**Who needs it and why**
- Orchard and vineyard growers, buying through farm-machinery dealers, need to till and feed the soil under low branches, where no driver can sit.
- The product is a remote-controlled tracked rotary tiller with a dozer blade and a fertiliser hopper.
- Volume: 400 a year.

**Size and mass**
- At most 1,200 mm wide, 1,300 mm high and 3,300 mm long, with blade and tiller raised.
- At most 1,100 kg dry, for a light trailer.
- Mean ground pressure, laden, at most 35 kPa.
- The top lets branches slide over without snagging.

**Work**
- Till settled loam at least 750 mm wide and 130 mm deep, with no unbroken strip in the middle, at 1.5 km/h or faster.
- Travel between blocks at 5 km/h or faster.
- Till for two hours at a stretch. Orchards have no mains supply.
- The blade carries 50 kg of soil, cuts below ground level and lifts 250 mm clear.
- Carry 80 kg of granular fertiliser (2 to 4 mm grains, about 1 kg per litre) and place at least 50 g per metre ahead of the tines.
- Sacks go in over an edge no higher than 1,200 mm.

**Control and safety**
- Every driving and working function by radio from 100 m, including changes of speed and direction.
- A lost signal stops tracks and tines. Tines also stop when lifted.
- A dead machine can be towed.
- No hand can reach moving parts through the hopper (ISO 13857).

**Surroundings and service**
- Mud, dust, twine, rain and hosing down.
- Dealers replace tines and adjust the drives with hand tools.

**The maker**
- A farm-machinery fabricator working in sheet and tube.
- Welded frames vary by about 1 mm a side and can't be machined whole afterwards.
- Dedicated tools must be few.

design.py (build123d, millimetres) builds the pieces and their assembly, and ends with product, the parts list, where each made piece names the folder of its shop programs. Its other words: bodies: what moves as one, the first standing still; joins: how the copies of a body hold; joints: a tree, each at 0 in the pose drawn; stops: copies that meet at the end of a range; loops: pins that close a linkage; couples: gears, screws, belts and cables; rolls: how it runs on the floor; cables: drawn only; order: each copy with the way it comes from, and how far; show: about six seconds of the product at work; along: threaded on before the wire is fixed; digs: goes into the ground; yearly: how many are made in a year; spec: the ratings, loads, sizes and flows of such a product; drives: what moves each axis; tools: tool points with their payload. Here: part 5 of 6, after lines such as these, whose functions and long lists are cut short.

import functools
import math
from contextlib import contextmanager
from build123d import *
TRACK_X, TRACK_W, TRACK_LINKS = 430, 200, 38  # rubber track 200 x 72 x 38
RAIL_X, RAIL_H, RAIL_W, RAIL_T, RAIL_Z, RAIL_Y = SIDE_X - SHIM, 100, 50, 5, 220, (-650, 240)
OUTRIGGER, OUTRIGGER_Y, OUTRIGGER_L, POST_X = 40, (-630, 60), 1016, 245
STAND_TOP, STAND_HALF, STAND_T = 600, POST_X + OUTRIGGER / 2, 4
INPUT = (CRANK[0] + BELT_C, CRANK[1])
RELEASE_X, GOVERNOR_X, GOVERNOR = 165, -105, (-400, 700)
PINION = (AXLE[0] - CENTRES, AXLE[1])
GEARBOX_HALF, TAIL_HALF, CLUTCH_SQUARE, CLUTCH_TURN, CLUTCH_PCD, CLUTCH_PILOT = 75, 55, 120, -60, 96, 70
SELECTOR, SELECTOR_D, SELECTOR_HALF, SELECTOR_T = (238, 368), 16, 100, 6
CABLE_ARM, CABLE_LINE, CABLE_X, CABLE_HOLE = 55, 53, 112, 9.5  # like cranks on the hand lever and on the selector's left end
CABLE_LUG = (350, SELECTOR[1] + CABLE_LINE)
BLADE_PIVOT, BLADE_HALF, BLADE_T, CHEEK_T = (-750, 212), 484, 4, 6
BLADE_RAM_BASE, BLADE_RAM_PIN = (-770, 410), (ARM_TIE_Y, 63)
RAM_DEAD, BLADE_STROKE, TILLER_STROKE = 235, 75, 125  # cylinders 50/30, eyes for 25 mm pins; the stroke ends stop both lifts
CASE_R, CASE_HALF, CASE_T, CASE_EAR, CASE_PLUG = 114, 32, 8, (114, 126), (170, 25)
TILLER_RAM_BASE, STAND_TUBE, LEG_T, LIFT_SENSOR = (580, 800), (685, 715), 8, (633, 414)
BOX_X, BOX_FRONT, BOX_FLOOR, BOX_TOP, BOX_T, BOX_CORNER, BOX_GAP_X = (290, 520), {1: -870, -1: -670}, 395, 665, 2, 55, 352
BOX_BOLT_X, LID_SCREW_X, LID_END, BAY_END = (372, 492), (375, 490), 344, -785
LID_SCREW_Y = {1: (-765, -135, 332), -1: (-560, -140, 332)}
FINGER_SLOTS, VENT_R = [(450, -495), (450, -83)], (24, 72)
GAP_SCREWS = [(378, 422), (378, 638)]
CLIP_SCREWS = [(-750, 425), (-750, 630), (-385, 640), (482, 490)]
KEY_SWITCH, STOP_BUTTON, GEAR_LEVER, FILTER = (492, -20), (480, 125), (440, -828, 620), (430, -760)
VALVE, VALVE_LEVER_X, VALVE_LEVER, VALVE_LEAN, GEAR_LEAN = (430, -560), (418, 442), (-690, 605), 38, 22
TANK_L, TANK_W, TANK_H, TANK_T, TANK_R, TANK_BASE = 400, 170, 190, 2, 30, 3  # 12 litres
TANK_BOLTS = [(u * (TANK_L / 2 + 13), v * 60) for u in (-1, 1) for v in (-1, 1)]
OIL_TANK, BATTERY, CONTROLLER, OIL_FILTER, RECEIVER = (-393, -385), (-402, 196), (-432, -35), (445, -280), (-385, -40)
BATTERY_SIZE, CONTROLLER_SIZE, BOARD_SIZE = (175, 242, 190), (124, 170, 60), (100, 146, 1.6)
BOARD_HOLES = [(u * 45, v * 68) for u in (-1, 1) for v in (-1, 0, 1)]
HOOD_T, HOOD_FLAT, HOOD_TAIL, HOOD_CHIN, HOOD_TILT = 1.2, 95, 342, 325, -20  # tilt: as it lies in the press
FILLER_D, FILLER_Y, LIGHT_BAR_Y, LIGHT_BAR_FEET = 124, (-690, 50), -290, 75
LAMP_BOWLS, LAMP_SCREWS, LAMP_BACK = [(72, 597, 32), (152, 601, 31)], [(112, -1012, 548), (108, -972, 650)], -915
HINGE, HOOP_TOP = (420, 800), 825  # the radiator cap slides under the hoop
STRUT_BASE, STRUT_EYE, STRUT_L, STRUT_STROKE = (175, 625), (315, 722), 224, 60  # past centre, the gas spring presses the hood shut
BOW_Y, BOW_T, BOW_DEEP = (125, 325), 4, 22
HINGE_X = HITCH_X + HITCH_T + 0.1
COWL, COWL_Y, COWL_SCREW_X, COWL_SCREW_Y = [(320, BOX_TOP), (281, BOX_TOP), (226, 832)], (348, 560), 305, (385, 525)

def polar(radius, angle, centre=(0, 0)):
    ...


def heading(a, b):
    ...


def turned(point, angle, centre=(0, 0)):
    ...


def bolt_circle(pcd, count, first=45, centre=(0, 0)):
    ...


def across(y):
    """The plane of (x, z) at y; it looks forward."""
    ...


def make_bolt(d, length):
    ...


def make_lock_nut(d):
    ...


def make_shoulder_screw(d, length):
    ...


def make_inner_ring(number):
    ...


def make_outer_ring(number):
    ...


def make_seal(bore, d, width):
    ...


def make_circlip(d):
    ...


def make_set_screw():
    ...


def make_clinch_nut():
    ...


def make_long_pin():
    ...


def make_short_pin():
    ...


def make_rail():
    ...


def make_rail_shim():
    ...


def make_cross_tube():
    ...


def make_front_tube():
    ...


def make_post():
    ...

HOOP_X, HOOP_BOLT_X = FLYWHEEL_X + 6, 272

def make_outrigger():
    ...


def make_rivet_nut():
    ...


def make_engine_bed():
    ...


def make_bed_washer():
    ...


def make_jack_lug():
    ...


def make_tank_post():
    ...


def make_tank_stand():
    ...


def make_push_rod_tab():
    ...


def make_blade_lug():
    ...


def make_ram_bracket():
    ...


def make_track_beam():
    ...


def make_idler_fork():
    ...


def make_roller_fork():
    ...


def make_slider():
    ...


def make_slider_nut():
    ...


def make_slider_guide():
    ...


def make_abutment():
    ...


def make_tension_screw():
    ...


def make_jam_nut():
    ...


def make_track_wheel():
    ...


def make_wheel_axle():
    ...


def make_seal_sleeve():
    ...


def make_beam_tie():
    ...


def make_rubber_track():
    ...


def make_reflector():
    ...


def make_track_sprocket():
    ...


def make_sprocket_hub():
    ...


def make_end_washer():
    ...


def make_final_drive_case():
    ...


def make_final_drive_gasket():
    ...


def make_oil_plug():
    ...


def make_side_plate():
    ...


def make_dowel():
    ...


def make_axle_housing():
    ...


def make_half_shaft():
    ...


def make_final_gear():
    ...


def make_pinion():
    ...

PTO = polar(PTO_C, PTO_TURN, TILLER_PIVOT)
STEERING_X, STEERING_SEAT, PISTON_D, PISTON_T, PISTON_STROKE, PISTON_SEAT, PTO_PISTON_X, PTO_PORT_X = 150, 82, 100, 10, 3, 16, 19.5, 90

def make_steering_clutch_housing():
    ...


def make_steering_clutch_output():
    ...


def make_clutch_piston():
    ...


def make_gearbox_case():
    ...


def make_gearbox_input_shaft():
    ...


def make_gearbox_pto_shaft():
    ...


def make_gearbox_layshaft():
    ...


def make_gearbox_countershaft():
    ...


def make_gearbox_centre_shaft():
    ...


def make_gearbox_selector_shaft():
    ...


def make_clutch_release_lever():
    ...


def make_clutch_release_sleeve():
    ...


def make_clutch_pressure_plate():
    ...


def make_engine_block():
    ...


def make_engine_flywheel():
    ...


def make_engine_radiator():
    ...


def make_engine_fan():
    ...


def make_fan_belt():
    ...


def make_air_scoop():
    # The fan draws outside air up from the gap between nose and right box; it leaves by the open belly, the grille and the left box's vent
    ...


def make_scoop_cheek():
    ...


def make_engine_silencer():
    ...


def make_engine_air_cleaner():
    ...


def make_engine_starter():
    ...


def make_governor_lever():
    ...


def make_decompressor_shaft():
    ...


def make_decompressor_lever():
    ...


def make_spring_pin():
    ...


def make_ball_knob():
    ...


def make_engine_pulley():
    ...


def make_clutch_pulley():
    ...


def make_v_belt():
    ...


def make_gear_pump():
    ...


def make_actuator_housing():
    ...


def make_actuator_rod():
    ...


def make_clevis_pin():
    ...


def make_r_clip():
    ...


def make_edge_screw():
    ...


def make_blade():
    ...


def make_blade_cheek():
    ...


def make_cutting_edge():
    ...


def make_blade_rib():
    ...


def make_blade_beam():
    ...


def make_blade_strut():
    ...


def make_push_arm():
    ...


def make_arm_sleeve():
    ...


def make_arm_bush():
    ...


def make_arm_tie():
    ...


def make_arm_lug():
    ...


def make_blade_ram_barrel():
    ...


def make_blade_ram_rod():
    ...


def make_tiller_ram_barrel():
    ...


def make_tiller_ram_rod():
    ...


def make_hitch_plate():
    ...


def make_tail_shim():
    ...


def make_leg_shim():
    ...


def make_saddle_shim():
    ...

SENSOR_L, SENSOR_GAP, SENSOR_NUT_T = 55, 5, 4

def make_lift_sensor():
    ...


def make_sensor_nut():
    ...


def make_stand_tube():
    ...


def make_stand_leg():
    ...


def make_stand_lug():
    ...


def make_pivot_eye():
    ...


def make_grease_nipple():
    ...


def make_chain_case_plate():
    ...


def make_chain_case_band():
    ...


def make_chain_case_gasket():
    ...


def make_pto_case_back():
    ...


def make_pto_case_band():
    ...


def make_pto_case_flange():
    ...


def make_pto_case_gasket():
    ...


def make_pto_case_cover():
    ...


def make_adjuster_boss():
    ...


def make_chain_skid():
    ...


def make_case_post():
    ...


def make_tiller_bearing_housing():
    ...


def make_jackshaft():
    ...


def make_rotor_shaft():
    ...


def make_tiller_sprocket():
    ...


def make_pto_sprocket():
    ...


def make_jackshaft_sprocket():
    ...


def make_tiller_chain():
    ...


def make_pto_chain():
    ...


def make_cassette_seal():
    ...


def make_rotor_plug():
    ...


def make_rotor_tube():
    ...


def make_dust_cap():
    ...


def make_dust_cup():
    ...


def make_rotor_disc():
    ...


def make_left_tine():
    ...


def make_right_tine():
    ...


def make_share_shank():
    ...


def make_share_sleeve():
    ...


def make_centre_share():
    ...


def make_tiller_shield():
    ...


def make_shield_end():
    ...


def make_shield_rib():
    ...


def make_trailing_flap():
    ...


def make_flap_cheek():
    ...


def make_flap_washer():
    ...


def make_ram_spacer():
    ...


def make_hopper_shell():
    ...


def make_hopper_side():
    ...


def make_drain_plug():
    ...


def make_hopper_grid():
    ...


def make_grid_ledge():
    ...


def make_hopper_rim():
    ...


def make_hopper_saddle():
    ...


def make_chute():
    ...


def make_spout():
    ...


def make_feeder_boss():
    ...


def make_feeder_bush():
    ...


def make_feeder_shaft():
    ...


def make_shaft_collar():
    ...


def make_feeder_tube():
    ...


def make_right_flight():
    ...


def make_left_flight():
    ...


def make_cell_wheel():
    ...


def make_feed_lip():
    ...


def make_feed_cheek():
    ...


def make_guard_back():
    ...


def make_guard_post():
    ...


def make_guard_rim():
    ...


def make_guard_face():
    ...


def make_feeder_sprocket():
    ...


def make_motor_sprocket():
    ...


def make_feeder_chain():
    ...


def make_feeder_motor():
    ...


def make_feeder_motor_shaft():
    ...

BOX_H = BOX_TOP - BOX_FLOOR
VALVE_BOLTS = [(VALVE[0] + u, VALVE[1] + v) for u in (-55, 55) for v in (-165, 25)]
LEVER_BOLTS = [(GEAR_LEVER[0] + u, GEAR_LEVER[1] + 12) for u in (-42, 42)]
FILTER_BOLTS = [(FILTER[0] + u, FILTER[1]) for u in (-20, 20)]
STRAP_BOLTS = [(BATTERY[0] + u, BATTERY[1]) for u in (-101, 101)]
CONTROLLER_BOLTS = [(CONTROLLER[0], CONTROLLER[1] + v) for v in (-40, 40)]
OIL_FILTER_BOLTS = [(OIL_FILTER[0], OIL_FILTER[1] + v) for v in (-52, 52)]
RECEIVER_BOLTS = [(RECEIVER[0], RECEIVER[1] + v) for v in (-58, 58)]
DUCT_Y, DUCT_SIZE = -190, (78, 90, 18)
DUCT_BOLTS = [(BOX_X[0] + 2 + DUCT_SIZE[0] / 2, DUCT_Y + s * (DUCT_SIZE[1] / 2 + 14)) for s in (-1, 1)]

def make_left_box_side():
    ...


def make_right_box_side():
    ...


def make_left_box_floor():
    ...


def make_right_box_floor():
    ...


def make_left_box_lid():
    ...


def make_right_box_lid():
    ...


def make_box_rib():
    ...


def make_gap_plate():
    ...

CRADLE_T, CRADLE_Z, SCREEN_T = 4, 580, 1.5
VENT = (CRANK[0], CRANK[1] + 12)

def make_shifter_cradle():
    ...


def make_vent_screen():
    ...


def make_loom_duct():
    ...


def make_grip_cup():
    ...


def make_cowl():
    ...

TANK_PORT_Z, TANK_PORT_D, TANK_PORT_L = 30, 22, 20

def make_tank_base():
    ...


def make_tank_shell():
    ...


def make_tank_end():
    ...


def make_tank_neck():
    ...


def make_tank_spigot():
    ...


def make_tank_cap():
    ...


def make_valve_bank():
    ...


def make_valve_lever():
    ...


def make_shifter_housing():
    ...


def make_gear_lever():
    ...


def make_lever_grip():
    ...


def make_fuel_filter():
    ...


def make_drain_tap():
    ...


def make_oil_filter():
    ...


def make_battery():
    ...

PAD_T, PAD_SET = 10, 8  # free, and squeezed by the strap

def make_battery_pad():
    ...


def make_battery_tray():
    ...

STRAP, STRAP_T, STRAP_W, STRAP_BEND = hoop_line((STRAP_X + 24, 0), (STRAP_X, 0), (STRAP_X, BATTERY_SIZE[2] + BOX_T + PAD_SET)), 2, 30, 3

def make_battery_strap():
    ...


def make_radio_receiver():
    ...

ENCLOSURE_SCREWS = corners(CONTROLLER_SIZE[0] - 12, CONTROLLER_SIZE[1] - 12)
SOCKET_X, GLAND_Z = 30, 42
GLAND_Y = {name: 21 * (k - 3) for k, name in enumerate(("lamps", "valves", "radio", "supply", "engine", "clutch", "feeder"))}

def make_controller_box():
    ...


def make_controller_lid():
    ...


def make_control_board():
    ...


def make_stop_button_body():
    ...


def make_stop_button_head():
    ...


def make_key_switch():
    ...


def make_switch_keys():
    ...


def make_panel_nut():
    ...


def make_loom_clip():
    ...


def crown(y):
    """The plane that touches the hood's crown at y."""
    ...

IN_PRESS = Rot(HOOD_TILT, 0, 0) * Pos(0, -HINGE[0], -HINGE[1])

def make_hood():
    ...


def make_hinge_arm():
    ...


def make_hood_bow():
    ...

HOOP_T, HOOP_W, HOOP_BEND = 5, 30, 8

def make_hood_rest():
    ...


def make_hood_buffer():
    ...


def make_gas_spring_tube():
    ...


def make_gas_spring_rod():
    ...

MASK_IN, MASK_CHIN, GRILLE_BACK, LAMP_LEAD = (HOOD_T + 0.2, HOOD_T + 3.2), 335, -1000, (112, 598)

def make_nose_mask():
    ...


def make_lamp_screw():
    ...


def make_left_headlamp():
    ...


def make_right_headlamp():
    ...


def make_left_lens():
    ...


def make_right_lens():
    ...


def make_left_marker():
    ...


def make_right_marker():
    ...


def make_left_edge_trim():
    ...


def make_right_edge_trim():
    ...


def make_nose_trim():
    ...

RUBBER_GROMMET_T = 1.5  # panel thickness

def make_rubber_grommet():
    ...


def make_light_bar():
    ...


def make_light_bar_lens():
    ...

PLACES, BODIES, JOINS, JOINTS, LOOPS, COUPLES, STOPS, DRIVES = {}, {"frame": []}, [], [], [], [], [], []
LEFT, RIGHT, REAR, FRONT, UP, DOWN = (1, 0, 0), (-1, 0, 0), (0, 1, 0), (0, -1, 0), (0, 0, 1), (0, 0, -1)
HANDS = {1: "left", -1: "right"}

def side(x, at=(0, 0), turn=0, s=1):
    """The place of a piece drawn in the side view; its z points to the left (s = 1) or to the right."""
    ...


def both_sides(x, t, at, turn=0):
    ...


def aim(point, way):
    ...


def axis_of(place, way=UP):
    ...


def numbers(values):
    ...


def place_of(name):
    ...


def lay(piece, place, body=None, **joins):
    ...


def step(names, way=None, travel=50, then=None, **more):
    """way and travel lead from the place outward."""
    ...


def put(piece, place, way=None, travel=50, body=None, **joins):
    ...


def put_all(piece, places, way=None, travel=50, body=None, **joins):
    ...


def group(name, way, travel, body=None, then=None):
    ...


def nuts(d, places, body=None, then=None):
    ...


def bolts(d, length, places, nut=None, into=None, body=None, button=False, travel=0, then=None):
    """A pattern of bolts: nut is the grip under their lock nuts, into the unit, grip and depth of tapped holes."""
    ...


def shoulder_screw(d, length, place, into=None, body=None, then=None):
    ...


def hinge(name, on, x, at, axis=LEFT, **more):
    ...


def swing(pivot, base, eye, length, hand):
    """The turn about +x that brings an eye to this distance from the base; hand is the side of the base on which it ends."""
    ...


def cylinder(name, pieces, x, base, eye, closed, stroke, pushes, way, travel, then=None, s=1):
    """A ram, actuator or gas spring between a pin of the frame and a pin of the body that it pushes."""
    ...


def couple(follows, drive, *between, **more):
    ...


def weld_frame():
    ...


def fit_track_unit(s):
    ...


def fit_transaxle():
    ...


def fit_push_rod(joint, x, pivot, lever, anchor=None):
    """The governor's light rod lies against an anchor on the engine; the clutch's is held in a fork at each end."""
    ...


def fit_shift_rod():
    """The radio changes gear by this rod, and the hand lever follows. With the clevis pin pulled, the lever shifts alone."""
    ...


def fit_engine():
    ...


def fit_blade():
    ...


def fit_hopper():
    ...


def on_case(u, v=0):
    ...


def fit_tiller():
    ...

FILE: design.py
def fit_tank(name, place, grip, way):
    with group(name, way, 280):
        base = put("Tank base", place)
        shell = put("Tank shell", place * Pos(0, 0, TANK_BASE), UP, weld=base)
        for s, end in zip(HANDS, both_sides(TANK_L / 2 - 2 * TANK_T, TANK_T, (0, TANK_BASE))):
            out = axis_of(place, (s, 0, 0))
            end = put("Tank end", place * end, out, weld=[base, shell])
            put("Tank spigot", place * side(s * (TANK_L / 2 - 6), (0, TANK_BASE + TANK_PORT_Z), 0, s), out, weld=end)
        neck = put("Tank neck", place * Pos(0, 0, TANK_H), UP, weld=shell)
        put("Tank cap", place * Pos(0, 0, TANK_H + 30), UP, press=neck)
    bolts(8, 16, [place * Pos(*p, TANK_BASE) for p in TANK_BOLTS], nut=TANK_BASE + grip)


DECK = BOX_FLOOR + BOX_T


def stand_in_box(piece, at, holes, foot, *moving, d=6, length=16):
    names = step([lay(piece, Pos(*at[:2], DECK)), *moving], UP, 280)
    bolts(d, length, [Pos(*p, DECK + foot) for p in holes], nut=foot + BOX_T, button=foot < 5)
    return names


def fit_controls():
    put("Vent screen", side(BOX_X[1] - BOX_T - SCREEN_T, VENT), RIGHT, weld="Left box side-1")
    put("Shifter cradle", Pos(*GEAR_LEVER[:2], CRADLE_Z), UP, 100, weld="Left box side-1")
    put("Loom duct", Pos(BOX_X[0] + 2, DUCT_Y, DECK), RIGHT, 90)
    bolts(6, 12, [Pos(*p, DECK + BOX_T) for p in DUCT_BOLTS], nut=2 * BOX_T, button=True)
    put_all("Loom clip", [side(BOX_X[1] - BOX_T, p, 180, -1) for p in CLIP_SCREWS], RIGHT, 20)
    bolts(6, 12, [side(BOX_X[1], p) for p in CLIP_SCREWS], nut=BOX_T + 2, button=True)
    with group("gap plate", RIGHT, 120):
        plate = put("Gap plate", Pos(BOX_GAP_X, BOX_FRONT[1] + BOX_T, BOX_FLOOR + BOX_H / 2))
        put_all("Clinch nut", [aim((x, BOX_FRONT[1] + 2 * BOX_T, z), REAR) for x, z in GAP_SCREWS], REAR, 20, press=plate)
    bolts(6, 12, [aim((x, BOX_FRONT[1], z), FRONT) for x, z in GAP_SCREWS], button=True)
    # The spools' springs hold these levers in the middle only; a hand holds them anywhere else
    levers = [lay("Valve lever", side(x, VALVE_LEVER, 90 - VALVE_LEAN), hinge(name, "frame", x, VALVE_LEVER, range=[-10, 10], holds_by=["Valve bank-1", f"Valve lever-{k + 1}"]))
              for k, (x, name) in enumerate(zip(VALVE_LEVER_X, ("blade lever", "tiller lever")))]
    stand_in_box("Valve bank", VALVE, VALVE_BOLTS, 12, *levers, d=8, length=25)
    place = side(GEAR_LEVER[0], GEAR_LEVER[1:], 90 + GEAR_LEAN)
    hinge("gear lever", "frame", GEAR_LEVER[0], GEAR_LEVER[1:], range=[-2 * GEAR_LEAN, 0], holds_by=["Shifter housing-1", "Gear lever-1"])
    _, lever = stand_in_box("Shifter housing", GEAR_LEVER, LEVER_BOLTS, 6, lay("Gear lever", place, "gear lever"))
    COUPLES.append({"follows": "gear lever", "drive": "gear shift", "ratio": 1, "cable": True})
    put("Lever grip", place * aim((235, 0, 0), LEFT), axis_of(place, LEFT), 90, "gear lever", press=lever)
    bowl, _ = step([lay("Fuel filter", Pos(*FILTER, BOX_FLOOR)), lay("Drain tap", Pos(*FILTER, BOX_FLOOR - 105))], DOWN)
    bolts(6, 12, [Pos(*p, DECK) for p in FILTER_BOLTS], into=(bowl, BOX_T, 14))
    stand_in_box("Oil filter", OIL_FILTER, OIL_FILTER_BOLTS, 6)


def fit_supply():
    tray = put("Battery tray", Pos(*BATTERY, DECK), UP, weld="Right box floor-1")
    fit_tank("oil tank", Pos(*OIL_TANK, DECK) * Rot(0, 0, 90), BOX_T, LEFT)
    put("Battery pad", Pos(*BATTERY, DECK + BOX_T), UP, 280, glue=tray)
    put("Battery", Pos(*BATTERY, DECK + BOX_T + PAD_SET), UP, 280)
    stand_in_box("Battery strap", BATTERY, STRAP_BOLTS, STRAP_T)
    box, = stand_in_box("Controller box", CONTROLLER, CONTROLLER_BOLTS, 3)
    board, lid = Pos(*CONTROLLER, DECK + 12), Pos(*CONTROLLER, DECK + CONTROLLER_SIZE[2])
    put("Control board", board, UP, 80)
    bolts(3, 8, [board * Pos(*p, BOARD_SIZE[2]) for p in BOARD_HOLES], into=(box, BOARD_SIZE[2], 8), button=True)
    put("Controller lid", lid, UP)
    bolts(4, 12, [lid * Pos(*p, 3) for p in ENCLOSURE_SCREWS], into=(box, 3, 12), button=True)


def fit_box(s):
    hand, floor_place, under_lid = HANDS[s].title(), Pos(0, 0, BOX_FLOOR), BOX_TOP - BOX_T
    with group(f"{HANDS[s]} box", (s, 0, 0), 260):
        floor = put(f"{hand} box floor", floor_place)
        put_all("Clinch nut", [aim((s * COWL_SCREW_X, y, under_lid), DOWN) for y in COWL_SCREW_Y], DOWN, 20, press=floor)
        skin = put(f"{hand} box side", floor_place, (s, -1, 0), weld=floor)
        ribs = put_all("Box rib", [Pos(s * (BOX_X[1] - BOX_T), y, DECK) * Rot(0, 0, 90 - 90 * s) for y in LID_SCREW_Y[s]], (-s, 0, 0), 240, weld=[floor, skin])
        for rib, y in zip(ribs, LID_SCREW_Y[s]):
            put_all("Clinch nut", [aim((s * x, y, under_lid - 3), DOWN) for x in LID_SCREW_X], DOWN, 20, press=rib)
        fit_controls() if s > 0 else fit_supply()
    bolts(8, 20, [Pos(s * x, y, DECK) for x in BOX_BOLT_X for y in OUTRIGGER_Y])
    with group(f"{HANDS[s]} lid", (0, *polar(1, 90 - VALVE_LEAN)) if s > 0 else UP, 260):
        lid = put(f"{hand} box lid", Pos(0, 0, under_lid))
        put_all("Grip cup", [Pos(s * x, y, BOX_TOP) for x, y in FINGER_SLOTS], UP, 30, snap=lid)
        if s > 0:
            switch = lay("Key switch", Pos(*KEY_SWITCH, BOX_TOP))
            step([switch, lay("Switch keys", place_of(switch), press=switch)], UP, 90)  # the lock's sprung wafers hold the key
            step([lay(f"Stop button {part}", Pos(*STOP_BUTTON, BOX_TOP)) for part in ("body", "head")], UP)
            put_all("Panel nut", [Pos(*at, under_lid - 6) for at in (KEY_SWITCH, STOP_BUTTON)], DOWN)
        else:
            put("Radio receiver", Pos(*RECEIVER, under_lid), DOWN, 80)
            bolts(6, 16, [Pos(*p, BOX_TOP) for p in RECEIVER_BOLTS], nut=BOX_T + 4, button=True)
    bolts(6, 12, [Pos(s * x, y, BOX_TOP) for x in LID_SCREW_X for y in LID_SCREW_Y[s]], button=True)


def fit_hood():
    rest = Pos(0, OUTRIGGER_Y[0], BOX_FLOOR)
    put("Hood rest", rest, UP, 450)
    bolts(8, 20, [rest * Pos(s * HOOP_BOLT_X, 0, HOOP_T) for s in HANDS])
    buffers = put_all("Hood buffer", [Pos(s * LIGHT_BAR_FEET, OUTRIGGER_Y[0], HOOP_TOP) for s in HANDS], UP)
    wide_open = -swing(HINGE, STRUT_BASE, STRUT_EYE, STRUT_L, -1)
    hinge("hood", "frame", 0, HINGE, RIGHT, range=[0, wide_open], holds_by=["Gas spring tube-1", "Gas spring rod-1"])
    strut = cylinder("gas spring", ("Gas spring tube", "Gas spring rod"), HINGE_X - 5.1, STRUT_BASE, STRUT_EYE, STRUT_L - STRUT_STROKE, STRUT_STROKE, "hood", LEFT, 30)
    shoulder_screw(10, 10, side(HINGE_X - 10.2, STRUT_BASE), "Gearbox case-1")
    with group("hood", UP, 600, "hood"):
        hood = put("Hood", IN_PRESS.inverse())
        bows = put_all("Hood bow", [Pos(0, 0, crown(y).offset(-HOOD_T - 0.1).origin.Z) * across(y).location for y in (BOW_Y[0], BOW_Y[1] + BOW_T)], DOWN, 220, weld=hood)
        put_all("Hinge arm", both_sides(HINGE_X, 3, HINGE), DOWN, 220, weld=[hood, *bows])
        with group("nose", REAR, 200):
            mask = put("Nose mask", Pos(), glue=hood)
            for s, hand in HANDS.items():
                step([lay(f"{hand.title()} {part}", Pos()) for part in ("headlamp", "lens")], REAR, 140)
                put_all("Lamp screw", [aim((s * x, y + 3, z), REAR) for x, y, z in LAMP_SCREWS], REAR, 120)
        for s, hand in HANDS.items():
            put(f"{hand.title()} marker", Pos(), (s, 0, 0), glue=hood)
            put(f"{hand.title()} edge trim", Pos(), (s, 6, -8), 60, glue=hood)
        put("Nose trim", Pos(), FRONT, glue=mask)
        top = crown(LIGHT_BAR_Y).location
        put("Rubber grommet", top * Pos(0, 0, (RUBBER_GROMMET_T - HOOD_T) / 2), UP, 20, snap=hood)
        bar = lay("Light bar", top)
        step([bar, lay("Light bar lens", top, glue=bar)], UP)  # the lamp comes with its lens sealed in
        bolts(6, 12, [top * aim((s * LIGHT_BAR_FEET, 0, -HOOD_T), DOWN) for s in HANDS], into=(bar, HOOD_T, 14), button=True)
    for s, at in ((1, HINGE), (-1, HINGE), (1, STRUT_EYE)):
        shoulder_screw(10, 10, side(s * HINGE_X, at, 0, -s), body="hood", then=(0, 70, 0))
        nuts(8, [side(s * (HINGE_X + 3), at, 0, s)], "hood", (0, 70, 0))
    STOPS.extend([{"joint": "hood", "at": 0, "between": [hood, buffers[0]]}, {"joint": "hood", "at": wide_open, "between": strut}])
    put("Cowl", Pos(0, COWL_Y[0], BOX_TOP), UP, 200)
    bolts(6, 12, [Pos(s * COWL_SCREW_X, y, BOX_TOP + BOX_T) for y in COWL_SCREW_Y for s in HANDS], button=True)


def lay_out():
    weld_frame()
    wheels = {s: fit_track_unit(s) for s in HANDS}
    fit_transaxle()
    for n, (s, hand) in enumerate(HANDS.items(), 1):
        track, = step([lay("Rubber track", side(s * TRACK_X))], in_place="wound")  # levered on with the idler drawn back
        for joint, wheel in wheels[s]:
            couple(joint, f"{hand} sprocket", wheel, f"Track sprocket-{n}", belt=track)
    fit_push_rod("clutch release", RELEASE_X, INPUT, "Clutch release lever-1")
    fit_shift_rod()
    fit_tank("fuel tank", Pos(0, FILLER_Y[1], STAND_TOP), STAND_T, UP)
    fit_blade()
    fit_engine()
    fit_hopper()
    fit_tiller()
    for s in HANDS:
        fit_box(s)
    fit_hood()


lay_out()


def cable(d, *points, finish="black rubber"):
    """Points are (x, y, z) on the frame or (x, y, z, body); the cable runs smoothly through them."""
    at = [Vector(p[:3]) for p in points]
    legs = [(b - a).normalized() for a, b in zip(at, at[1:])]
    return {"d": d, "finish": finish, "through": [[(*p, "frame")[3], numbers(p[:3]), numbers((a + b).normalized())] for p, a, b in zip(points, legs[:1] + legs, legs + legs[-1:])]}


def from_board(socket, aside=0):
    y, z = CONTROLLER[1] + GLAND_Y[socket] + aside, DECK + GLAND_Z
    return [(CONTROLLER[0] + SOCKET_X, y, DECK + 27), *[(CONTROLLER[0] + x, y, z) for x in (SOCKET_X + 22, 66, 90)]]


def duct(aside):
    return [(BOX_X[0] + x, DUCT_Y + aside, DECK + 8) for x in (-8, DUCT_SIZE[0] / 2, DUCT_SIZE[0] + 4)]


def on_rail(z):
    return [(RAIL_X + 8, y, z) for y in (-490, -400, 10, 85)]


def clip(k):
    return [tuple((place_of(f"Loom clip-{k + 1}") * Pos(u, -18, 8)).position) for u in (25, 0, -25)]


def to_shifter(k, aside):
    x, y, z = clip(0)[1]
    return [(x, y + 80, z + aside), (x, y + 6, z + aside), (x - 4, y - 13, z + aside + 1), (x - 24, y - 25, z + aside + 8), (GEAR_LEVER[0] + 42, GEAR_LEVER[1] + 18 + 12 * k, DECK + 40 + aside),
            (GEAR_LEVER[0] + 26, GEAR_LEVER[1] + 6 + 12 * k, DECK + 45 + aside)]


def ram_port(body, base, eye, along, hand):
    slope = heading(base, eye)
    return [(0, *turned((along, hand * out), slope, base), body) for out in (70, 38)]


BLADE_PORTS = [ram_port("blade ram", BLADE_RAM_BASE, turned(BLADE_RAM_PIN, 0, BLADE_PIVOT), along, 1) for along in (55, 91 + BLADE_STROKE)]
TILLER_PORTS = [ram_port("tiller ram", TILLER_RAM_BASE, on_case(*CASE_EAR), along, -1) for along in (55, 91 + TILLER_STROKE)]
STEERING_PORTS = [[(s * STEERING_X, *polar(STEERING_SEAT + out, 180 + CLUTCH_TURN, PINION)) for out in (35, 0)] for s in HANDS]
PLUS, MINUS = [[(BATTERY[0] + x, BATTERY[1] + v, DECK + PAD_SET + 180) for x in (71, 100)] for v in (-93, 93)]
LAMP_PLUGS = {s: [(s * LAMP_LEAD[0], -885, LAMP_LEAD[1] + 7, "hood"), (s * LAMP_LEAD[0], LAMP_BACK, LAMP_LEAD[1], "hood")] for s in HANDS}
STOP_PINS, KEY_PINS = bolt_circle(12, 2, 180, STOP_BUTTON), bolt_circle(12, 3, 90, KEY_SWITCH)
TANK_REACH = TANK_L / 2 - 6 + TANK_PORT_L
OIL_PORTS = [(OIL_TANK[0], OIL_TANK[1] + u * TANK_REACH, DECK + TANK_BASE + TANK_PORT_Z) for u in (-1, 1)]
FUEL_PORTS = [(u * TANK_REACH, FILLER_Y[1], STAND_TOP + TANK_BASE + TANK_PORT_Z) for u in (-1, 1)]
SHIFT_PLUG = tuple((place_of(BODIES["gear shift actuator"][0]) * Pos(29, 60)).position)
LIVE = "#a3201c rubber"
CLUTCHES = ("left steering", "right steering", "take-off clutch")

# One rail: 12 V from the 60 Ah battery
#   Starter, 250 A: 25 mm2 from plus, 25 mm2 from the block to minus; its solenoid is fed by the key switch through the shifter's neutral contact.
#   Control: plus - 40 A terminal fuse - stop button - key switch - board with its 30 A fuse, 6 mm2, and 6 mm2 back to minus. The stop button so
#   cuts the starter and every output: the fuel valve shuts, the spools centre, and all three clutch valves drop, which brakes both tracks and the rotor.
#   The controller drops the same outputs when the radio link is lost.
#   Board outputs: valve bank, 7 coils of 1.5 A on low-side switches, five at most at a time (9 cores); throttle actuator, 5 A on two relays, with its
#   potentiometer, and fuel valve 1 A (7 cores); clutch actuator and gear shift actuator, 5 A each, in turn on two relays and a changeover relay, with
#   their potentiometers (10 cores to the shift actuator's plug, of which 5 run on to the clutch's); feeder motor 5 A and lamps 4 A on low-side
#   switches (2 cores each). Each feed has its own fuse: both relay pairs, the feeder and the lamps 7 A, the valve bank 10 A, the fuel valve 2 A.
#   One radio channel chooses the gear: the controller opens the clutch, brakes both tracks, runs the shift actuator to that gear's reading, and drives on.
#   Board inputs: the radio receiver, 5 V 0.1 A from the board's regulator, SBUS (3 cores); the lift sensor, 12 V (3 cores), which holds the
#   take-off's switch off while the tiller is raised or its lead is broken.
#   Cable ties, lugs, edge guards, the lamp lead's sleeve and the hoses' end fittings are left out
CABLES = [
    cable(10, *PLUS, (-272, 50, 560), (-268, -30, 520), (-200, -110, 480), (-90, -185, 462), (-40, -185, 462), finish=LIVE),
    cable(10, *MINUS, (-230, 245, 540), (-175, 120, 450), (-148, -20, 400), (-130, -110, 372), (-125, -240, 385), (-90, -290, 400)),
    cable(5, *PLUS, (-280, 50, 580), (-270, -45, 540), (-200, -75, 450), (0, -78, 425), (200, -85, 412), *duct(41), (430, -110, 412), (470, 40, 500), (*STOP_PINS[0], 585), (*STOP_PINS[0], 620), finish=LIVE),
    cable(5, (*STOP_PINS[1], 620), (*STOP_PINS[1], 595), (490, 50, 565), (*KEY_PINS[0], 595), (*KEY_PINS[0], 620), finish=LIVE),
    cable(5, *from_board("supply", -2.6), (-250, -60, 435), (0, -86, 418), (200, -93, 410), *duct(35), (435, -122, 412), (480, -50, 500), (*KEY_PINS[1], 585), (*KEY_PINS[1], 620), finish=LIVE),
    cable(5, *from_board("supply", 2.6), (-290, 0, 450), (-275, 200, 530), *MINUS[::-1]),
    cable(4, (*KEY_PINS[2], 620), (*KEY_PINS[2], 585), (486, -90, 490), (486, -160, 450), (505, -260, 425), *to_shifter(0, -2.5)),
    cable(4, (58, -185, 462), (100, -185, 462), (195, -182, 445), *duct(8), (410, -178, 428), (470, -190, 440), (500, -260, 432), *to_shifter(1, 2.5)),
    cable(5, *from_board("radio", -2.6), (-310, -58, 480), (-330, -50, 580), (*RECEIVER, 628)),
    cable(5, *from_board("radio", 2.6), (-280, -45, 432), (-150, 0, 440), (60, 60, 450), (130, 200, 395), (160, 400, 410), (165, 580, 414), *[(CASE_HALF + CASE_T + SENSOR_GAP + SENSOR_L + out, *LIFT_SENSOR) for out in (25, 0)]),
    cable(9, *from_board("valves"), (-250, -88, 445), (0, -100, 440), (180, -125, 440), (240, -195, 425), *duct(-25), (392, -245, 435), (388, -330, 500), (385, -480, 545), (409, -555, 555)),
    cable(9, *from_board("engine"), (-280, -30, 460), (-235, -200, 560), (-200, -450, 590), (-170, -525, 600), (-137, -531, 600)),
    cable(5, (-137, -531, 600), (-165, -545, 590), (-155, -600, 540), (-120, -655, 520), (-80, -670, 520)),
    cable(10, *from_board("clutch"), (-250, 5, 450), (-195, 35, 490), (-155, 85, 518), SHIFT_PLUG),
    cable(8, SHIFT_PLUG, (-75, 98, 518), (10, 75, 500), (105, 88, 475), (RELEASE_X - 11, 96, 475)),
    cable(7, *from_board("feeder"), (-270, 15, 425), (0, 10, 415), (220, 5, 380), (285, 50, 335), (300, 200, 355), (305, 480, 375), (325, 620, 425), (350, 646, 540), (389, 646, 585)),
    cable(6, *from_board("lamps"), (-285, -70, 450), (-268, 150, 470), (-170, 330, 640), (-170, 405, 755), (-130, *HINGE),  # from the hinge's axis along its arm, round the cowl's edge
          (-90, 400, 765, "hood"), (-80, 368, 722, "hood"), (-78, 315, 725, "hood"), (-80, 280, 785, "hood"), (-100, 205, 809, "hood"), (-115, 125, 813, "hood"), (-120, -150, 838, "hood"),
          (-120, -450, 836, "hood"), (-105, -630, 831, "hood"), (-120, -770, 795, "hood"), (-112, -855, 700, "hood"), *LAMP_PLUGS[-1]),
    cable(5, *LAMP_PLUGS[-1][::-1], (-65, -870, 645, "hood"), (65, -870, 645, "hood"), *LAMP_PLUGS[1]),
    cable(5, *LAMP_PLUGS[1][::-1], (112, -855, 700, "hood"), (120, -770, 795, "hood"), (105, -630, 831, "hood"), (115, -450, 836, "hood"), (75, -350, 822, "hood"), (15, -298, 820, "hood"),
          (0, LIGHT_BAR_Y, 845, "hood"), (0, LIGHT_BAR_Y, 860, "hood")),
    # Oil: tank, pump, valve bank, filter, tank; then the two rams, the two steering clutches and the take-off clutch
    cable(20, OIL_PORTS[0], (-388, -615, 430), (-366, -641, 430), (-330, -652, 433), (-294, -640, 442), (-268, -608, 456), (-195, -530, 510), (-175, -480, 516), (-175, -456, 516)),  # suction hose, bore 13
    cable(14, (-175, -364, 516), (-175, -320, 512), (-182, -225, 420), (-150, -150, 335), (0, -145, 322), (170, -150, 335), (240, -190, 392), *duct(-5), (396, -245, 410), (392, -450, 428), (410, -530, 450)),
    cable(14, (450, -530, 440), (448, -420, 434), (OIL_FILTER[0], OIL_FILTER[1] - 38, 430)),
    cable(14, OIL_PORTS[1], (-390, -159, 430), (-375, -139, 428), (-345, -128, 425), (-250, -115, 418), (0, -112, 410), (180, -118, 408), (240, -155, 406), *duct(22), (432, -192, 418), (OIL_FILTER[0], OIL_FILTER[1] + 38, 430)),
    cable(12, (390, -690, 440), (305, -690, 434), (272, -691, 395), (258, -688, 340), (200, -672, 312), (90, -676, 305), (48, -745, 292), *BLADE_PORTS[0]),
    cable(12, (390, -710, 460), (305, -712, 450), (272, -714, 400), (255, -730, 325), (220, -790, 276), (212, -885, 257), (200, -1000, 252), (155, -1085, 262), (85, -1065, 258),
          (60, -965, 240), (35, -885, 235), *BLADE_PORTS[1]),

    cable(12, (390, -600, 470), (320, -600, 462), (276, -585, 400), *on_rail(335), (190, 240, 370), (160, 340, 520), (110, 385, 645), (20, 430, 690), *TILLER_PORTS[0]),
    cable(12, (390, -585, 455), (320, -585, 447), (276, -570, 385), *on_rail(320), (175, 240, 355), (145, 340, 510), (100, 385, 630), (15, 450, 640), (0, 512, 600), *TILLER_PORTS[1]),
    cable(10, (390, -570, 440), (305, -570, 430), (274, -555, 375), *on_rail(305), (190, 200, 325), (152, 265, 350), *STEERING_PORTS[0]),
    cable(10, (390, -555, 432), (305, -552, 426), (274, -540, 375), *on_rail(292), (180, 125, 295), (-70, 135, 290), (-145, 200, 325), (-150, 265, 350), *STEERING_PORTS[1]),
    cable(10, (390, -540, 424), (305, -536, 420), (274, -524, 375), *on_rail(279), (225, 150, 290), (185, 250, 320), (170, 350, 400), (150, 398, 470), *[(PTO_PORT_X + out, *PTO) for out in (30, 0)]),
    # Fuel: tank, filter, engine on its side away from the silencer, and the leak-off back to the tank
    cable(10, FUEL_PORTS[1], (232, 48, 633), (258, 28, 628), (274, -10, 610), (274, -90, 450), (270, -170, 365), (276, -300, 350), (285, -520, 350), (300, -630, 340), (320, -715, 360), (355, -748, 379), (385, -748, 379)),
    cable(10, (385, -772, 379), (340, -772, 376), (298, -725, 350), (280, -672, 338), (215, -660, 338), (150, -635, 338), (0, -630, 340), (-90, -635, 338), (-115, -672, 372), (-112, -675, 460), (-80, -672, 490)),
    cable(8, (-80, -665, 590), (-105, -660, 590), (-185, -590, 595), (-200, -520, 640), (-170, -200, 665), (-255, -50, 640), (-266, 25, 633), (-238, 50, 633), FUEL_PORTS[0]),
    # Push-pull cable from the gear lever, along the outer wall and round the clutch, to the selector's crank
    cable(9, (GEAR_LEVER[0], *polar(-CABLE_ARM, 90 + GEAR_LEAN, GEAR_LEVER[1:]), "gear lever"), *[(GEAR_LEVER[0], GEAR_LEVER[1] + v, GEAR_LEVER[2] - CABLE_LINE) for v in (27, 34)],
          (441, -782, 567), (446, -762, 568), (463, -732, 572), (484, -690, 580), (499, -610, 598), *clip(2), (488, -170, 600), (470, -40, 545), (470, 130, 535), (482, 332, 500),
          *clip(3), (440, 545, 480), (330, 500, 470), (230, 462, 455), (140, 432, 434),
          *[(CABLE_X, CABLE_LUG[0] + v, CABLE_LUG[1]) for v in (25, 0, -25)], (CABLE_X, *polar(CABLE_ARM, 90 + GEAR_LEAN, SELECTOR), "gear shift")),
]

if __name__ == "__main__":
    assembly = Compound(children=[
        *[place * make_set_screw() for place in PLACES["Set screw"]],  # Set screw
        *[place * make_clinch_nut() for place in PLACES["Clinch nut"]],  # Clinch nut
        *[place * make_long_pin() for place in PLACES["Long pin"]],  # Long pin
        *[place * make_short_pin() for place in PLACES["Short pin"]],  # Short pin
        *[place * make_rail() for place in PLACES["Rail"]],  # Rail
        *[place * make_rail_shim() for place in PLACES["Rail shim"]],  # Rail shim
        *[place * make_cross_tube() for place in PLACES["Cross tube"]],  # Cross tube
        *[place * make_front_tube() for place in PLACES["Front tube"]],  # Front tube
        *[place * make_post() for place in PLACES["Post"]],  # Post
        *[place * make_outrigger() for place in PLACES["Outrigger"]],  # Outrigger
        *[place * make_rivet_nut() for place in PLACES["Rivet nut"]],  # Rivet nut
        *[place * make_engine_bed() for place in PLACES["Engine bed"]],  # Engine bed
        *[place * make_bed_washer() for place in PLACES["Bed washer"]],  # Bed washer
        *[place * make_jack_lug() for place in PLACES["Jack lug"]],  # Jack lug
        *[place * make_tank_post() for place in PLACES["Tank post"]],  # Tank post
        *[place * make_tank_stand() for place in PLACES["Tank stand"]],  # Tank stand
        *[place * make_push_rod_tab() for place in PLACES["Push rod tab"]],  # Push rod tab
        *[place * make_blade_lug() for place in PLACES["Blade lug"]],  # Blade lug
        *[place * make_ram_bracket() for place in PLACES["Ram bracket"]],  # Ram bracket
        *[place * make_track_beam() for place in PLACES["Track beam"]],  # Track beam
        *[place * make_idler_fork() for place in PLACES["Idler fork"]],  # Idler fork
        *[place * make_roller_fork() for place in PLACES["Roller fork"]],  # Roller fork
        *[place * make_slider() for place in PLACES["Slider"]],  # Slider
        *[place * make_slider_nut() for place in PLACES["Slider nut"]],  # Slider nut
        *[place * make_slider_guide() for place in PLACES["Slider guide"]],  # Slider guide
        *[place * make_abutment() for place in PLACES["Abutment"]],  # Abutment
        *[place * make_tension_screw() for place in PLACES["Tension screw"]],  # Tension screw
        *[place * make_jam_nut() for place in PLACES["Jam nut"]],  # Jam nut
        *[place * make_track_wheel() for place in PLACES["Track wheel"]],  # Track wheel
        *[place * make_wheel_axle() for place in PLACES["Wheel axle"]],  # Wheel axle
        *[place * make_seal_sleeve() for place in PLACES["Seal sleeve"]],  # Seal sleeve
        *[place * make_beam_tie() for place in PLACES["Beam tie"]],  # Beam tie
        *[place * make_rubber_track() for place in PLACES["Rubber track"]],  # Rubber track
        *[place * make_reflector() for place in PLACES["Reflector"]],  # Reflector
        *[place * make_track_sprocket() for place in PLACES["Track sprocket"]],  # Track sprocket
        *[place * make_sprocket_hub() for place in PLACES["Sprocket hub"]],  # Sprocket hub
        *[place * make_end_washer() for place in PLACES["End washer"]],  # End washer
        *[place * make_final_drive_case() for place in PLACES["Final drive case"]],  # Final drive case
        *[place * make_final_drive_gasket() for place in PLACES["Final drive gasket"]],  # Final drive gasket
        *[place * make_oil_plug() for place in PLACES["Oil plug"]],  # Oil plug
        *[place * make_side_plate() for place in PLACES["Side plate"]],  # Side plate
        *[place * make_dowel() for place in PLACES["Dowel"]],  # Dowel
        *[place * make_axle_housing() for place in PLACES["Axle housing"]],  # Axle housing
        *[place * make_half_shaft() for place in PLACES["Half shaft"]],  # Half shaft
        *[place * make_final_gear() for place in PLACES["Final gear"]],  # Final gear
        *[place * make_pinion() for place in PLACES["Pinion"]],  # Pinion
        *[place * make_steering_clutch_housing() for place in PLACES["Steering clutch housing"]],  # Steering clutch housing
        *[place * make_steering_clutch_output() for place in PLACES["Steering clutch output"]],  # Steering clutch output
        *[place * make_clutch_piston() for place in PLACES["Clutch piston"]],  # Clutch piston
        *[place * make_gearbox_case() for place in PLACES["Gearbox case"]],  # Gearbox case
        *[place * make_gearbox_input_shaft() for place in PLACES["Gearbox input shaft"]],  # Gearbox input shaft
        *[place * make_gearbox_pto_shaft() for place in PLACES["Gearbox PTO shaft"]],  # Gearbox PTO shaft
        *[place * make_gearbox_layshaft() for place in PLACES["Gearbox layshaft"]],  # Gearbox layshaft
        *[place * make_gearbox_countershaft() for place in PLACES["Gearbox countershaft"]],  # Gearbox countershaft
        *[place * make_gearbox_centre_shaft() for place in PLACES["Gearbox centre shaft"]],  # Gearbox centre shaft
        *[place * make_gearbox_selector_shaft() for place in PLACES["Gearbox selector shaft"]],  # Gearbox selector shaft
        *[place * make_clutch_release_lever() for place in PLACES["Clutch release lever"]],  # Clutch release lever
        *[place * make_clutch_release_sleeve() for place in PLACES["Clutch release sleeve"]],  # Clutch release sleeve
        *[place * make_clutch_pressure_plate() for place in PLACES["Clutch pressure plate"]],  # Clutch pressure plate
        *[place * make_engine_block() for place in PLACES["Engine block"]],  # Engine block
        *[place * make_engine_flywheel() for place in PLACES["Engine flywheel"]],  # Engine flywheel
        *[place * make_engine_radiator() for place in PLACES["Engine radiator"]],  # Engine radiator
        *[place * make_engine_fan() for place in PLACES["Engine fan"]],  # Engine fan
        *[place * make_fan_belt() for place in PLACES["Fan belt"]],  # Fan belt
        *[place * make_air_scoop() for place in PLACES["Air scoop"]],  # Air scoop
        *[place * make_scoop_cheek() for place in PLACES["Scoop cheek"]],  # Scoop cheek
        *[place * make_engine_silencer() for place in PLACES["Engine silencer"]],  # Engine silencer
        *[place * make_engine_air_cleaner() for place in PLACES["Engine air cleaner"]],  # Engine air cleaner
        *[place * make_engine_starter() for place in PLACES["Engine starter"]],  # Engine starter
        *[place * make_governor_lever() for place in PLACES["Governor lever"]],  # Governor lever
        *[place * make_decompressor_shaft() for place in PLACES["Decompressor shaft"]],  # Decompressor shaft
        *[place * make_decompressor_lever() for place in PLACES["Decompressor lever"]],  # Decompressor lever
        *[place * make_spring_pin() for place in PLACES["Spring pin"]],  # Spring pin
        *[place * make_ball_knob() for place in PLACES["Ball knob"]],  # Ball knob
        *[place * make_engine_pulley() for place in PLACES["Engine pulley"]],  # Engine pulley
        *[place * make_clutch_pulley() for place in PLACES["Clutch pulley"]],  # Clutch pulley
        *[place * make_v_belt() for place in PLACES["V-belt"]],  # V-belt
        *[place * make_gear_pump() for place in PLACES["Gear pump"]],  # Gear pump
        *[place * make_actuator_housing() for place in PLACES["Actuator housing"]],  # Actuator housing
        *[place * make_actuator_rod() for place in PLACES["Actuator rod"]],  # Actuator rod
        *[place * make_clevis_pin() for place in PLACES["Clevis pin"]],  # Clevis pin
        *[place * make_r_clip() for place in PLACES["R-clip"]],  # R-clip
        *[place * make_edge_screw() for place in PLACES["Edge screw"]],  # Edge screw
        *[place * make_blade() for place in PLACES["Blade"]],  # Blade
        *[place * make_blade_cheek() for place in PLACES["Blade cheek"]],  # Blade cheek
        *[place * make_cutting_edge() for place in PLACES["Cutting edge"]],  # Cutting edge
        *[place * make_blade_rib() for place in PLACES["Blade rib"]],  # Blade rib
        *[place * make_blade_beam() for place in PLACES["Blade beam"]],  # Blade beam
        *[place * make_blade_strut() for place in PLACES["Blade strut"]],  # Blade strut
        *[place * make_push_arm() for place in PLACES["Push arm"]],  # Push arm
        *[place * make_arm_sleeve() for place in PLACES["Arm sleeve"]],  # Arm sleeve
        *[place * make_arm_bush() for place in PLACES["Arm bush"]],  # Arm bush
        *[place * make_arm_tie() for place in PLACES["Arm tie"]],  # Arm tie
        *[place * make_arm_lug() for place in PLACES["Arm lug"]],  # Arm lug
        *[place * make_blade_ram_barrel() for place in PLACES["Blade ram barrel"]],  # Blade ram barrel
        *[place * make_blade_ram_rod() for place in PLACES["Blade ram rod"]],  # Blade ram rod
        *[place * make_tiller_ram_barrel() for place in PLACES["Tiller ram barrel"]],  # Tiller ram barrel
        *[place * make_tiller_ram_rod() for place in PLACES["Tiller ram rod"]],  # Tiller ram rod
        *[place * make_hitch_plate() for place in PLACES["Hitch plate"]],  # Hitch plate
        *[place * make_tail_shim() for place in PLACES["Tail shim"]],  # Tail shim
        *[place * make_leg_shim() for place in PLACES["Leg shim"]],  # Leg shim
        *[place * make_saddle_shim() for place in PLACES["Saddle shim"]],  # Saddle shim
        *[place * make_lift_sensor() for place in PLACES["Lift sensor"]],  # Lift sensor
        *[place * make_sensor_nut() for place in PLACES["Sensor nut"]],  # Sensor nut
        *[place * make_stand_tube() for place in PLACES["Stand tube"]],  # Stand tube
        *[place * make_stand_leg() for place in PLACES["Stand leg"]],  # Stand leg
        *[place * make_stand_lug() for place in PLACES["Stand lug"]],  # Stand lug
        *[place * make_pivot_eye() for place in PLACES["Pivot eye"]],  # Pivot eye
        *[place * make_grease_nipple() for place in PLACES["Grease nipple"]],  # Grease nipple
        *[place * make_chain_case_plate() for place in PLACES["Chain case plate"]],  # Chain case plate
        *[place * make_chain_case_band() for place in PLACES["Chain case band"]],  # Chain case band
        *[place * make_chain_case_gasket() for place in PLACES["Chain case gasket"]],  # Chain case gasket
        *[place * make_pto_case_back() for place in PLACES["PTO case back"]],  # PTO case back
        *[place * make_pto_case_band() for place in PLACES["PTO case band"]],  # PTO case band
        *[place * make_pto_case_flange() for place in PLACES["PTO case flange"]],  # PTO case flange
        *[place * make_pto_case_gasket() for place in PLACES["PTO case gasket"]],  # PTO case gasket
        *[place * make_pto_case_cover() for place in PLACES["PTO case cover"]],  # PTO case cover
        *[place * make_adjuster_boss() for place in PLACES["Adjuster boss"]],  # Adjuster boss
        *[place * make_chain_skid() for place in PLACES["Chain skid"]],  # Chain skid
        *[place * make_case_post() for place in PLACES["Case post"]],  # Case post
        *[place * make_tiller_bearing_housing() for place in PLACES["Tiller bearing housing"]],  # Tiller bearing housing
        *[place * make_jackshaft() for place in PLACES["Jackshaft"]],  # Jackshaft
        *[place * make_rotor_shaft() for place in PLACES["Rotor shaft"]],  # Rotor shaft
        *[place * make_tiller_sprocket() for place in PLACES["Tiller sprocket"]],  # Tiller sprocket
        *[place * make_pto_sprocket() for place in PLACES["PTO sprocket"]],  # PTO sprocket
        *[place * make_jackshaft_sprocket() for place in PLACES["Jackshaft sprocket"]],  # Jackshaft sprocket
        *[place * make_tiller_chain() for place in PLACES["Tiller chain"]],  # Tiller chain
        *[place * make_pto_chain() for place in PLACES["PTO chain"]],  # PTO chain
        *[place * make_cassette_seal() for place in PLACES["Cassette seal"]],  # Cassette seal
        *[place * make_rotor_plug() for place in PLACES["Rotor plug"]],  # Rotor plug
        *[place * make_rotor_tube() for place in PLACES["Rotor tube"]],  # Rotor tube
        *[place * make_dust_cap() for place in PLACES["Dust cap"]],  # Dust cap
        *[place * make_dust_cup() for place in PLACES["Dust cup"]],  # Dust cup
        *[place * make_rotor_disc() for place in PLACES["Rotor disc"]],  # Rotor disc
        *[place * make_left_tine() for place in PLACES["Left tine"]],  # Left tine
        *[place * make_right_tine() for place in PLACES["Right tine"]],  # Right tine
        *[place * make_share_shank() for place in PLACES["Share shank"]],  # Share shank
        *[place * make_share_sleeve() for place in PLACES["Share sleeve"]],  # Share sleeve
        *[place * make_centre_share() for place in PLACES["Centre share"]],  # Centre share
        *[place * make_tiller_shield() for place in PLACES["Tiller shield"]],  # Tiller shield
        *[place * make_shield_end() for place in PLACES["Shield end"]],  # Shield end
        *[place * make_shield_rib() for place in PLACES["Shield rib"]],  # Shield rib
        *[place * make_trailing_flap() for place in PLACES["Trailing flap"]],  # Trailing flap
        *[place * make_flap_cheek() for place in PLACES["Flap cheek"]],  # Flap cheek
        *[place * make_flap_washer() for place in PLACES["Flap washer"]],  # Flap washer
        *[place * make_ram_spacer() for place in PLACES["Ram spacer"]],  # Ram spacer
        *[place * make_hopper_shell() for place in PLACES["Hopper shell"]],  # Hopper shell
        *[place * make_hopper_side() for place in PLACES["Hopper side"]],  # Hopper side
        *[place * make_drain_plug() for place in PLACES["Drain plug"]],  # Drain plug
        *[place * make_hopper_grid() for place in PLACES["Hopper grid"]],  # Hopper grid
        *[place * make_grid_ledge() for place in PLACES["Grid ledge"]],  # Grid ledge
        *[place * make_hopper_rim() for place in PLACES["Hopper rim"]],  # Hopper rim
        *[place * make_hopper_saddle() for place in PLACES["Hopper saddle"]],  # Hopper saddle
        *[place * make_chute() for place in PLACES["Chute"]],  # Chute
        *[place * make_spout() for place in PLACES["Spout"]],  # Spout
        *[place * make_feeder_boss() for place in PLACES["Feeder boss"]],  # Feeder boss
        *[place * make_feeder_bush() for place in PLACES["Feeder bush"]],  # Feeder bush
        *[place * make_feeder_shaft() for place in PLACES["Feeder shaft"]],  # Feeder shaft
        *[place * make_shaft_collar() for place in PLACES["Shaft collar"]],  # Shaft collar
        *[place * make_feeder_tube() for place in PLACES["Feeder tube"]],  # Feeder tube
        *[place * make_right_flight() for place in PLACES["Right flight"]],  # Right flight
        *[place * make_left_flight() for place in PLACES["Left flight"]],  # Left flight
        *[place * make_cell_wheel() for place in PLACES["Cell wheel"]],  # Cell wheel
        *[place * make_feed_lip() for place in PLACES["Feed lip"]],  # Feed lip
        *[place * make_feed_cheek() for place in PLACES["Feed cheek"]],  # Feed cheek
        *[place * make_guard_back() for place in PLACES["Guard back"]],  # Guard back
        *[place * make_guard_post() for place in PLACES["Guard post"]],  # Guard post
        *[place * make_guard_rim() for place in PLACES["Guard rim"]],  # Guard rim
        *[place * make_guard_face() for place in PLACES["Guard face"]],  # Guard face
        *[place * make_feeder_sprocket() for place in PLACES["Feeder sprocket"]],  # Feeder sprocket
        *[place * make_motor_sprocket() for place in PLACES["Motor sprocket"]],  # Motor sprocket
        *[place * make_feeder_chain() for place in PLACES["Feeder chain"]],  # Feeder chain
        *[place * make_feeder_motor() for place in PLACES["Feeder motor"]],  # Feeder motor
        *[place * make_feeder_motor_shaft() for place in PLACES["Feeder motor shaft"]],  # Feeder motor shaft
        *[place * make_left_box_side() for place in PLACES["Left box side"]],  # Left box side
        *[place * make_right_box_side() for place in PLACES["Right box side"]],  # Right box side
        *[place * make_left_box_floor() for place in PLACES["Left box floor"]],  # Left box floor
        *[place * make_right_box_floor() for place in PLACES["Right box floor"]],  # Right box floor
        *[place * make_left_box_lid() for place in PLACES["Left box lid"]],  # Left box lid
        *[place * make_right_box_lid() for place in PLACES["Right box lid"]],  # Right box lid
        *[place * make_box_rib() for place in PLACES["Box rib"]],  # Box rib
        *[place * make_gap_plate() for place in PLACES["Gap plate"]],  # Gap plate
        *[place * make_shifter_cradle() for place in PLACES["Shifter cradle"]],  # Shifter cradle
        *[place * make_vent_screen() for place in PLACES["Vent screen"]],  # Vent screen
        *[place * make_loom_duct() for place in PLACES["Loom duct"]],  # Loom duct
        *[place * make_grip_cup() for place in PLACES["Grip cup"]],  # Grip cup
        *[place * make_cowl() for place in PLACES["Cowl"]],  # Cowl
        *[place * make_tank_base() for place in PLACES["Tank base"]],  # Tank base
        *[place * make_tank_shell() for place in PLACES["Tank shell"]],  # Tank shell
        *[place * make_tank_end() for place in PLACES["Tank end"]],  # Tank end
        *[place * make_tank_neck() for place in PLACES["Tank neck"]],  # Tank neck
        *[place * make_tank_spigot() for place in PLACES["Tank spigot"]],  # Tank spigot
        *[place * make_tank_cap() for place in PLACES["Tank cap"]],  # Tank cap
        *[place * make_valve_bank() for place in PLACES["Valve bank"]],  # Valve bank
        *[place * make_valve_lever() for place in PLACES["Valve lever"]],  # Valve lever
        *[place * make_shifter_housing() for place in PLACES["Shifter housing"]],  # Shifter housing
        *[place * make_gear_lever() for place in PLACES["Gear lever"]],  # Gear lever
        *[place * make_lever_grip() for place in PLACES["Lever grip"]],  # Lever grip
        *[place * make_fuel_filter() for place in PLACES["Fuel filter"]],  # Fuel filter
        *[place * make_drain_tap() for place in PLACES["Drain tap"]],  # Drain tap
        *[place * make_oil_filter() for place in PLACES["Oil filter"]],  # Oil filter
        *[place * make_battery() for place in PLACES["Battery"]],  # Battery
        *[place * make_battery_pad() for place in PLACES["Battery pad"]],  # Battery pad
        *[place * make_battery_tray() for place in PLACES["Battery tray"]],  # Battery tray
        *[place * make_battery_strap() for place in PLACES["Battery strap"]],  # Battery strap
        *[place * make_radio_receiver() for place in PLACES["Radio receiver"]],  # Radio receiver
        *[place * make_controller_box() for place in PLACES["Controller box"]],  # Controller box
        *[place * make_controller_lid() for place in PLACES["Controller lid"]],  # Controller lid
        *[place * make_control_board() for place in PLACES["Control board"]],  # Control board
        *[place * make_stop_button_body() for place in PLACES["Stop button body"]],  # Stop button body
        *[place * make_stop_button_head() for place in PLACES["Stop button head"]],  # Stop button head
        *[place * make_key_switch() for place in PLACES["Key switch"]],  # Key switch
        *[place * make_switch_keys() for place in PLACES["Switch keys"]],  # Switch keys
        *[place * make_panel_nut() for place in PLACES["Panel nut"]],  # Panel nut
        *[place * make_loom_clip() for place in PLACES["Loom clip"]],  # Loom clip
        *[place * make_hood() for place in PLACES["Hood"]],  # Hood
        *[place * make_hinge_arm() for place in PLACES["Hinge arm"]],  # Hinge arm
        *[place * make_hood_bow() for place in PLACES["Hood bow"]],  # Hood bow
        *[place * make_hood_rest() for place in PLACES["Hood rest"]],  # Hood rest
        *[place * make_hood_buffer() for place in PLACES["Hood buffer"]],  # Hood buffer
        *[place * make_gas_spring_tube() for place in PLACES["Gas spring tube"]],  # Gas spring tube
        *[place * make_gas_spring_rod() for place in PLACES["Gas spring rod"]],  # Gas spring rod
        *[place * make_nose_mask() for place in PLACES["Nose mask"]],  # Nose mask
        *[place * make_lamp_screw() for place in PLACES["Lamp screw"]],  # Lamp screw
        *[place * make_left_headlamp() for place in PLACES["Left headlamp"]],  # Left headlamp
        *[place * make_right_headlamp() for place in PLACES["Right headlamp"]],  # Right headlamp
        *[place * make_left_lens() for place in PLACES["Left lens"]],  # Left lens
        *[place * make_right_lens() for place in PLACES["Right lens"]],  # Right lens
        *[place * make_left_marker() for place in PLACES["Left marker"]],  # Left marker
        *[place * make_right_marker() for place in PLACES["Right marker"]],  # Right marker
        *[place * make_left_edge_trim() for place in PLACES["Left edge trim"]],  # Left edge trim
        *[place * make_right_edge_trim() for place in PLACES["Right edge trim"]],  # Right edge trim
        *[place * make_nose_trim() for place in PLACES["Nose trim"]],  # Nose trim
        *[place * make_rubber_grommet() for place in PLACES["Rubber grommet"]],  # Rubber grommet
        *[place * make_light_bar() for place in PLACES["Light bar"]],  # Light bar
        *[place * make_light_bar_lens() for place in PLACES["Light bar lens"]],  # Light bar lens
        *[place * make_lock_nut(10) for place in PLACES["Lock nut M10"]],  # Lock nut M10
        *[place * make_bolt(8, 20) for place in PLACES["Bolt M8x20, thread lock"]],  # Bolt M8x20, thread lock
        *[place * make_inner_ring("6204") for place in PLACES["Bearing 6204 inner ring"]],  # Bearing 6204 inner ring
        *[place * make_outer_ring("6204") for place in PLACES["Bearing 6204 outer ring"]],  # Bearing 6204 outer ring
        *[place * make_seal(28, 47, 7) for place in PLACES["Seal 28x47x7"]],  # Seal 28x47x7
        *[place * make_bolt(12, 25) for place in PLACES["Bolt M12x25, thread lock"]],  # Bolt M12x25, thread lock
        *[place * make_bolt(10, 30) for place in PLACES["Bolt M10x30, thread lock"]],  # Bolt M10x30, thread lock
        *[place * make_circlip(30) for place in PLACES["Circlip 30"]],  # Circlip 30
        *[place * make_inner_ring("6009") for place in PLACES["Bearing 6009 inner ring"]],  # Bearing 6009 inner ring
        *[place * make_outer_ring("6009") for place in PLACES["Bearing 6009 outer ring"]],  # Bearing 6009 outer ring
        *[place * make_seal(55, 75, 9) for place in PLACES["Seal 55x75x9"]],  # Seal 55x75x9
        *[place * make_bolt(12, 30) for place in PLACES["Bolt M12x30, thread lock"]],  # Bolt M12x30, thread lock
        *[place * make_circlip(40) for place in PLACES["Circlip 40"]],  # Circlip 40
        *[place * make_bolt(8, 25) for place in PLACES["Bolt M8x25, thread lock"]],  # Bolt M8x25, thread lock
        *[place * make_bolt(16, 20) for place in PLACES["Bolt M16x20, thread lock"]],  # Bolt M16x20, thread lock
        *[place * make_shoulder_screw(6, 35) for place in PLACES["Shoulder screw 6x35, thread lock"]],  # Shoulder screw 6x35, thread lock
        *[place * make_lock_nut(5) for place in PLACES["Lock nut M5"]],  # Lock nut M5
        *[place * make_shoulder_screw(6, 30) for place in PLACES["Shoulder screw 6x30, thread lock"]],  # Shoulder screw 6x30, thread lock
        *[place * make_bolt(8, 16) for place in PLACES["Bolt M8x16"]],  # Bolt M8x16
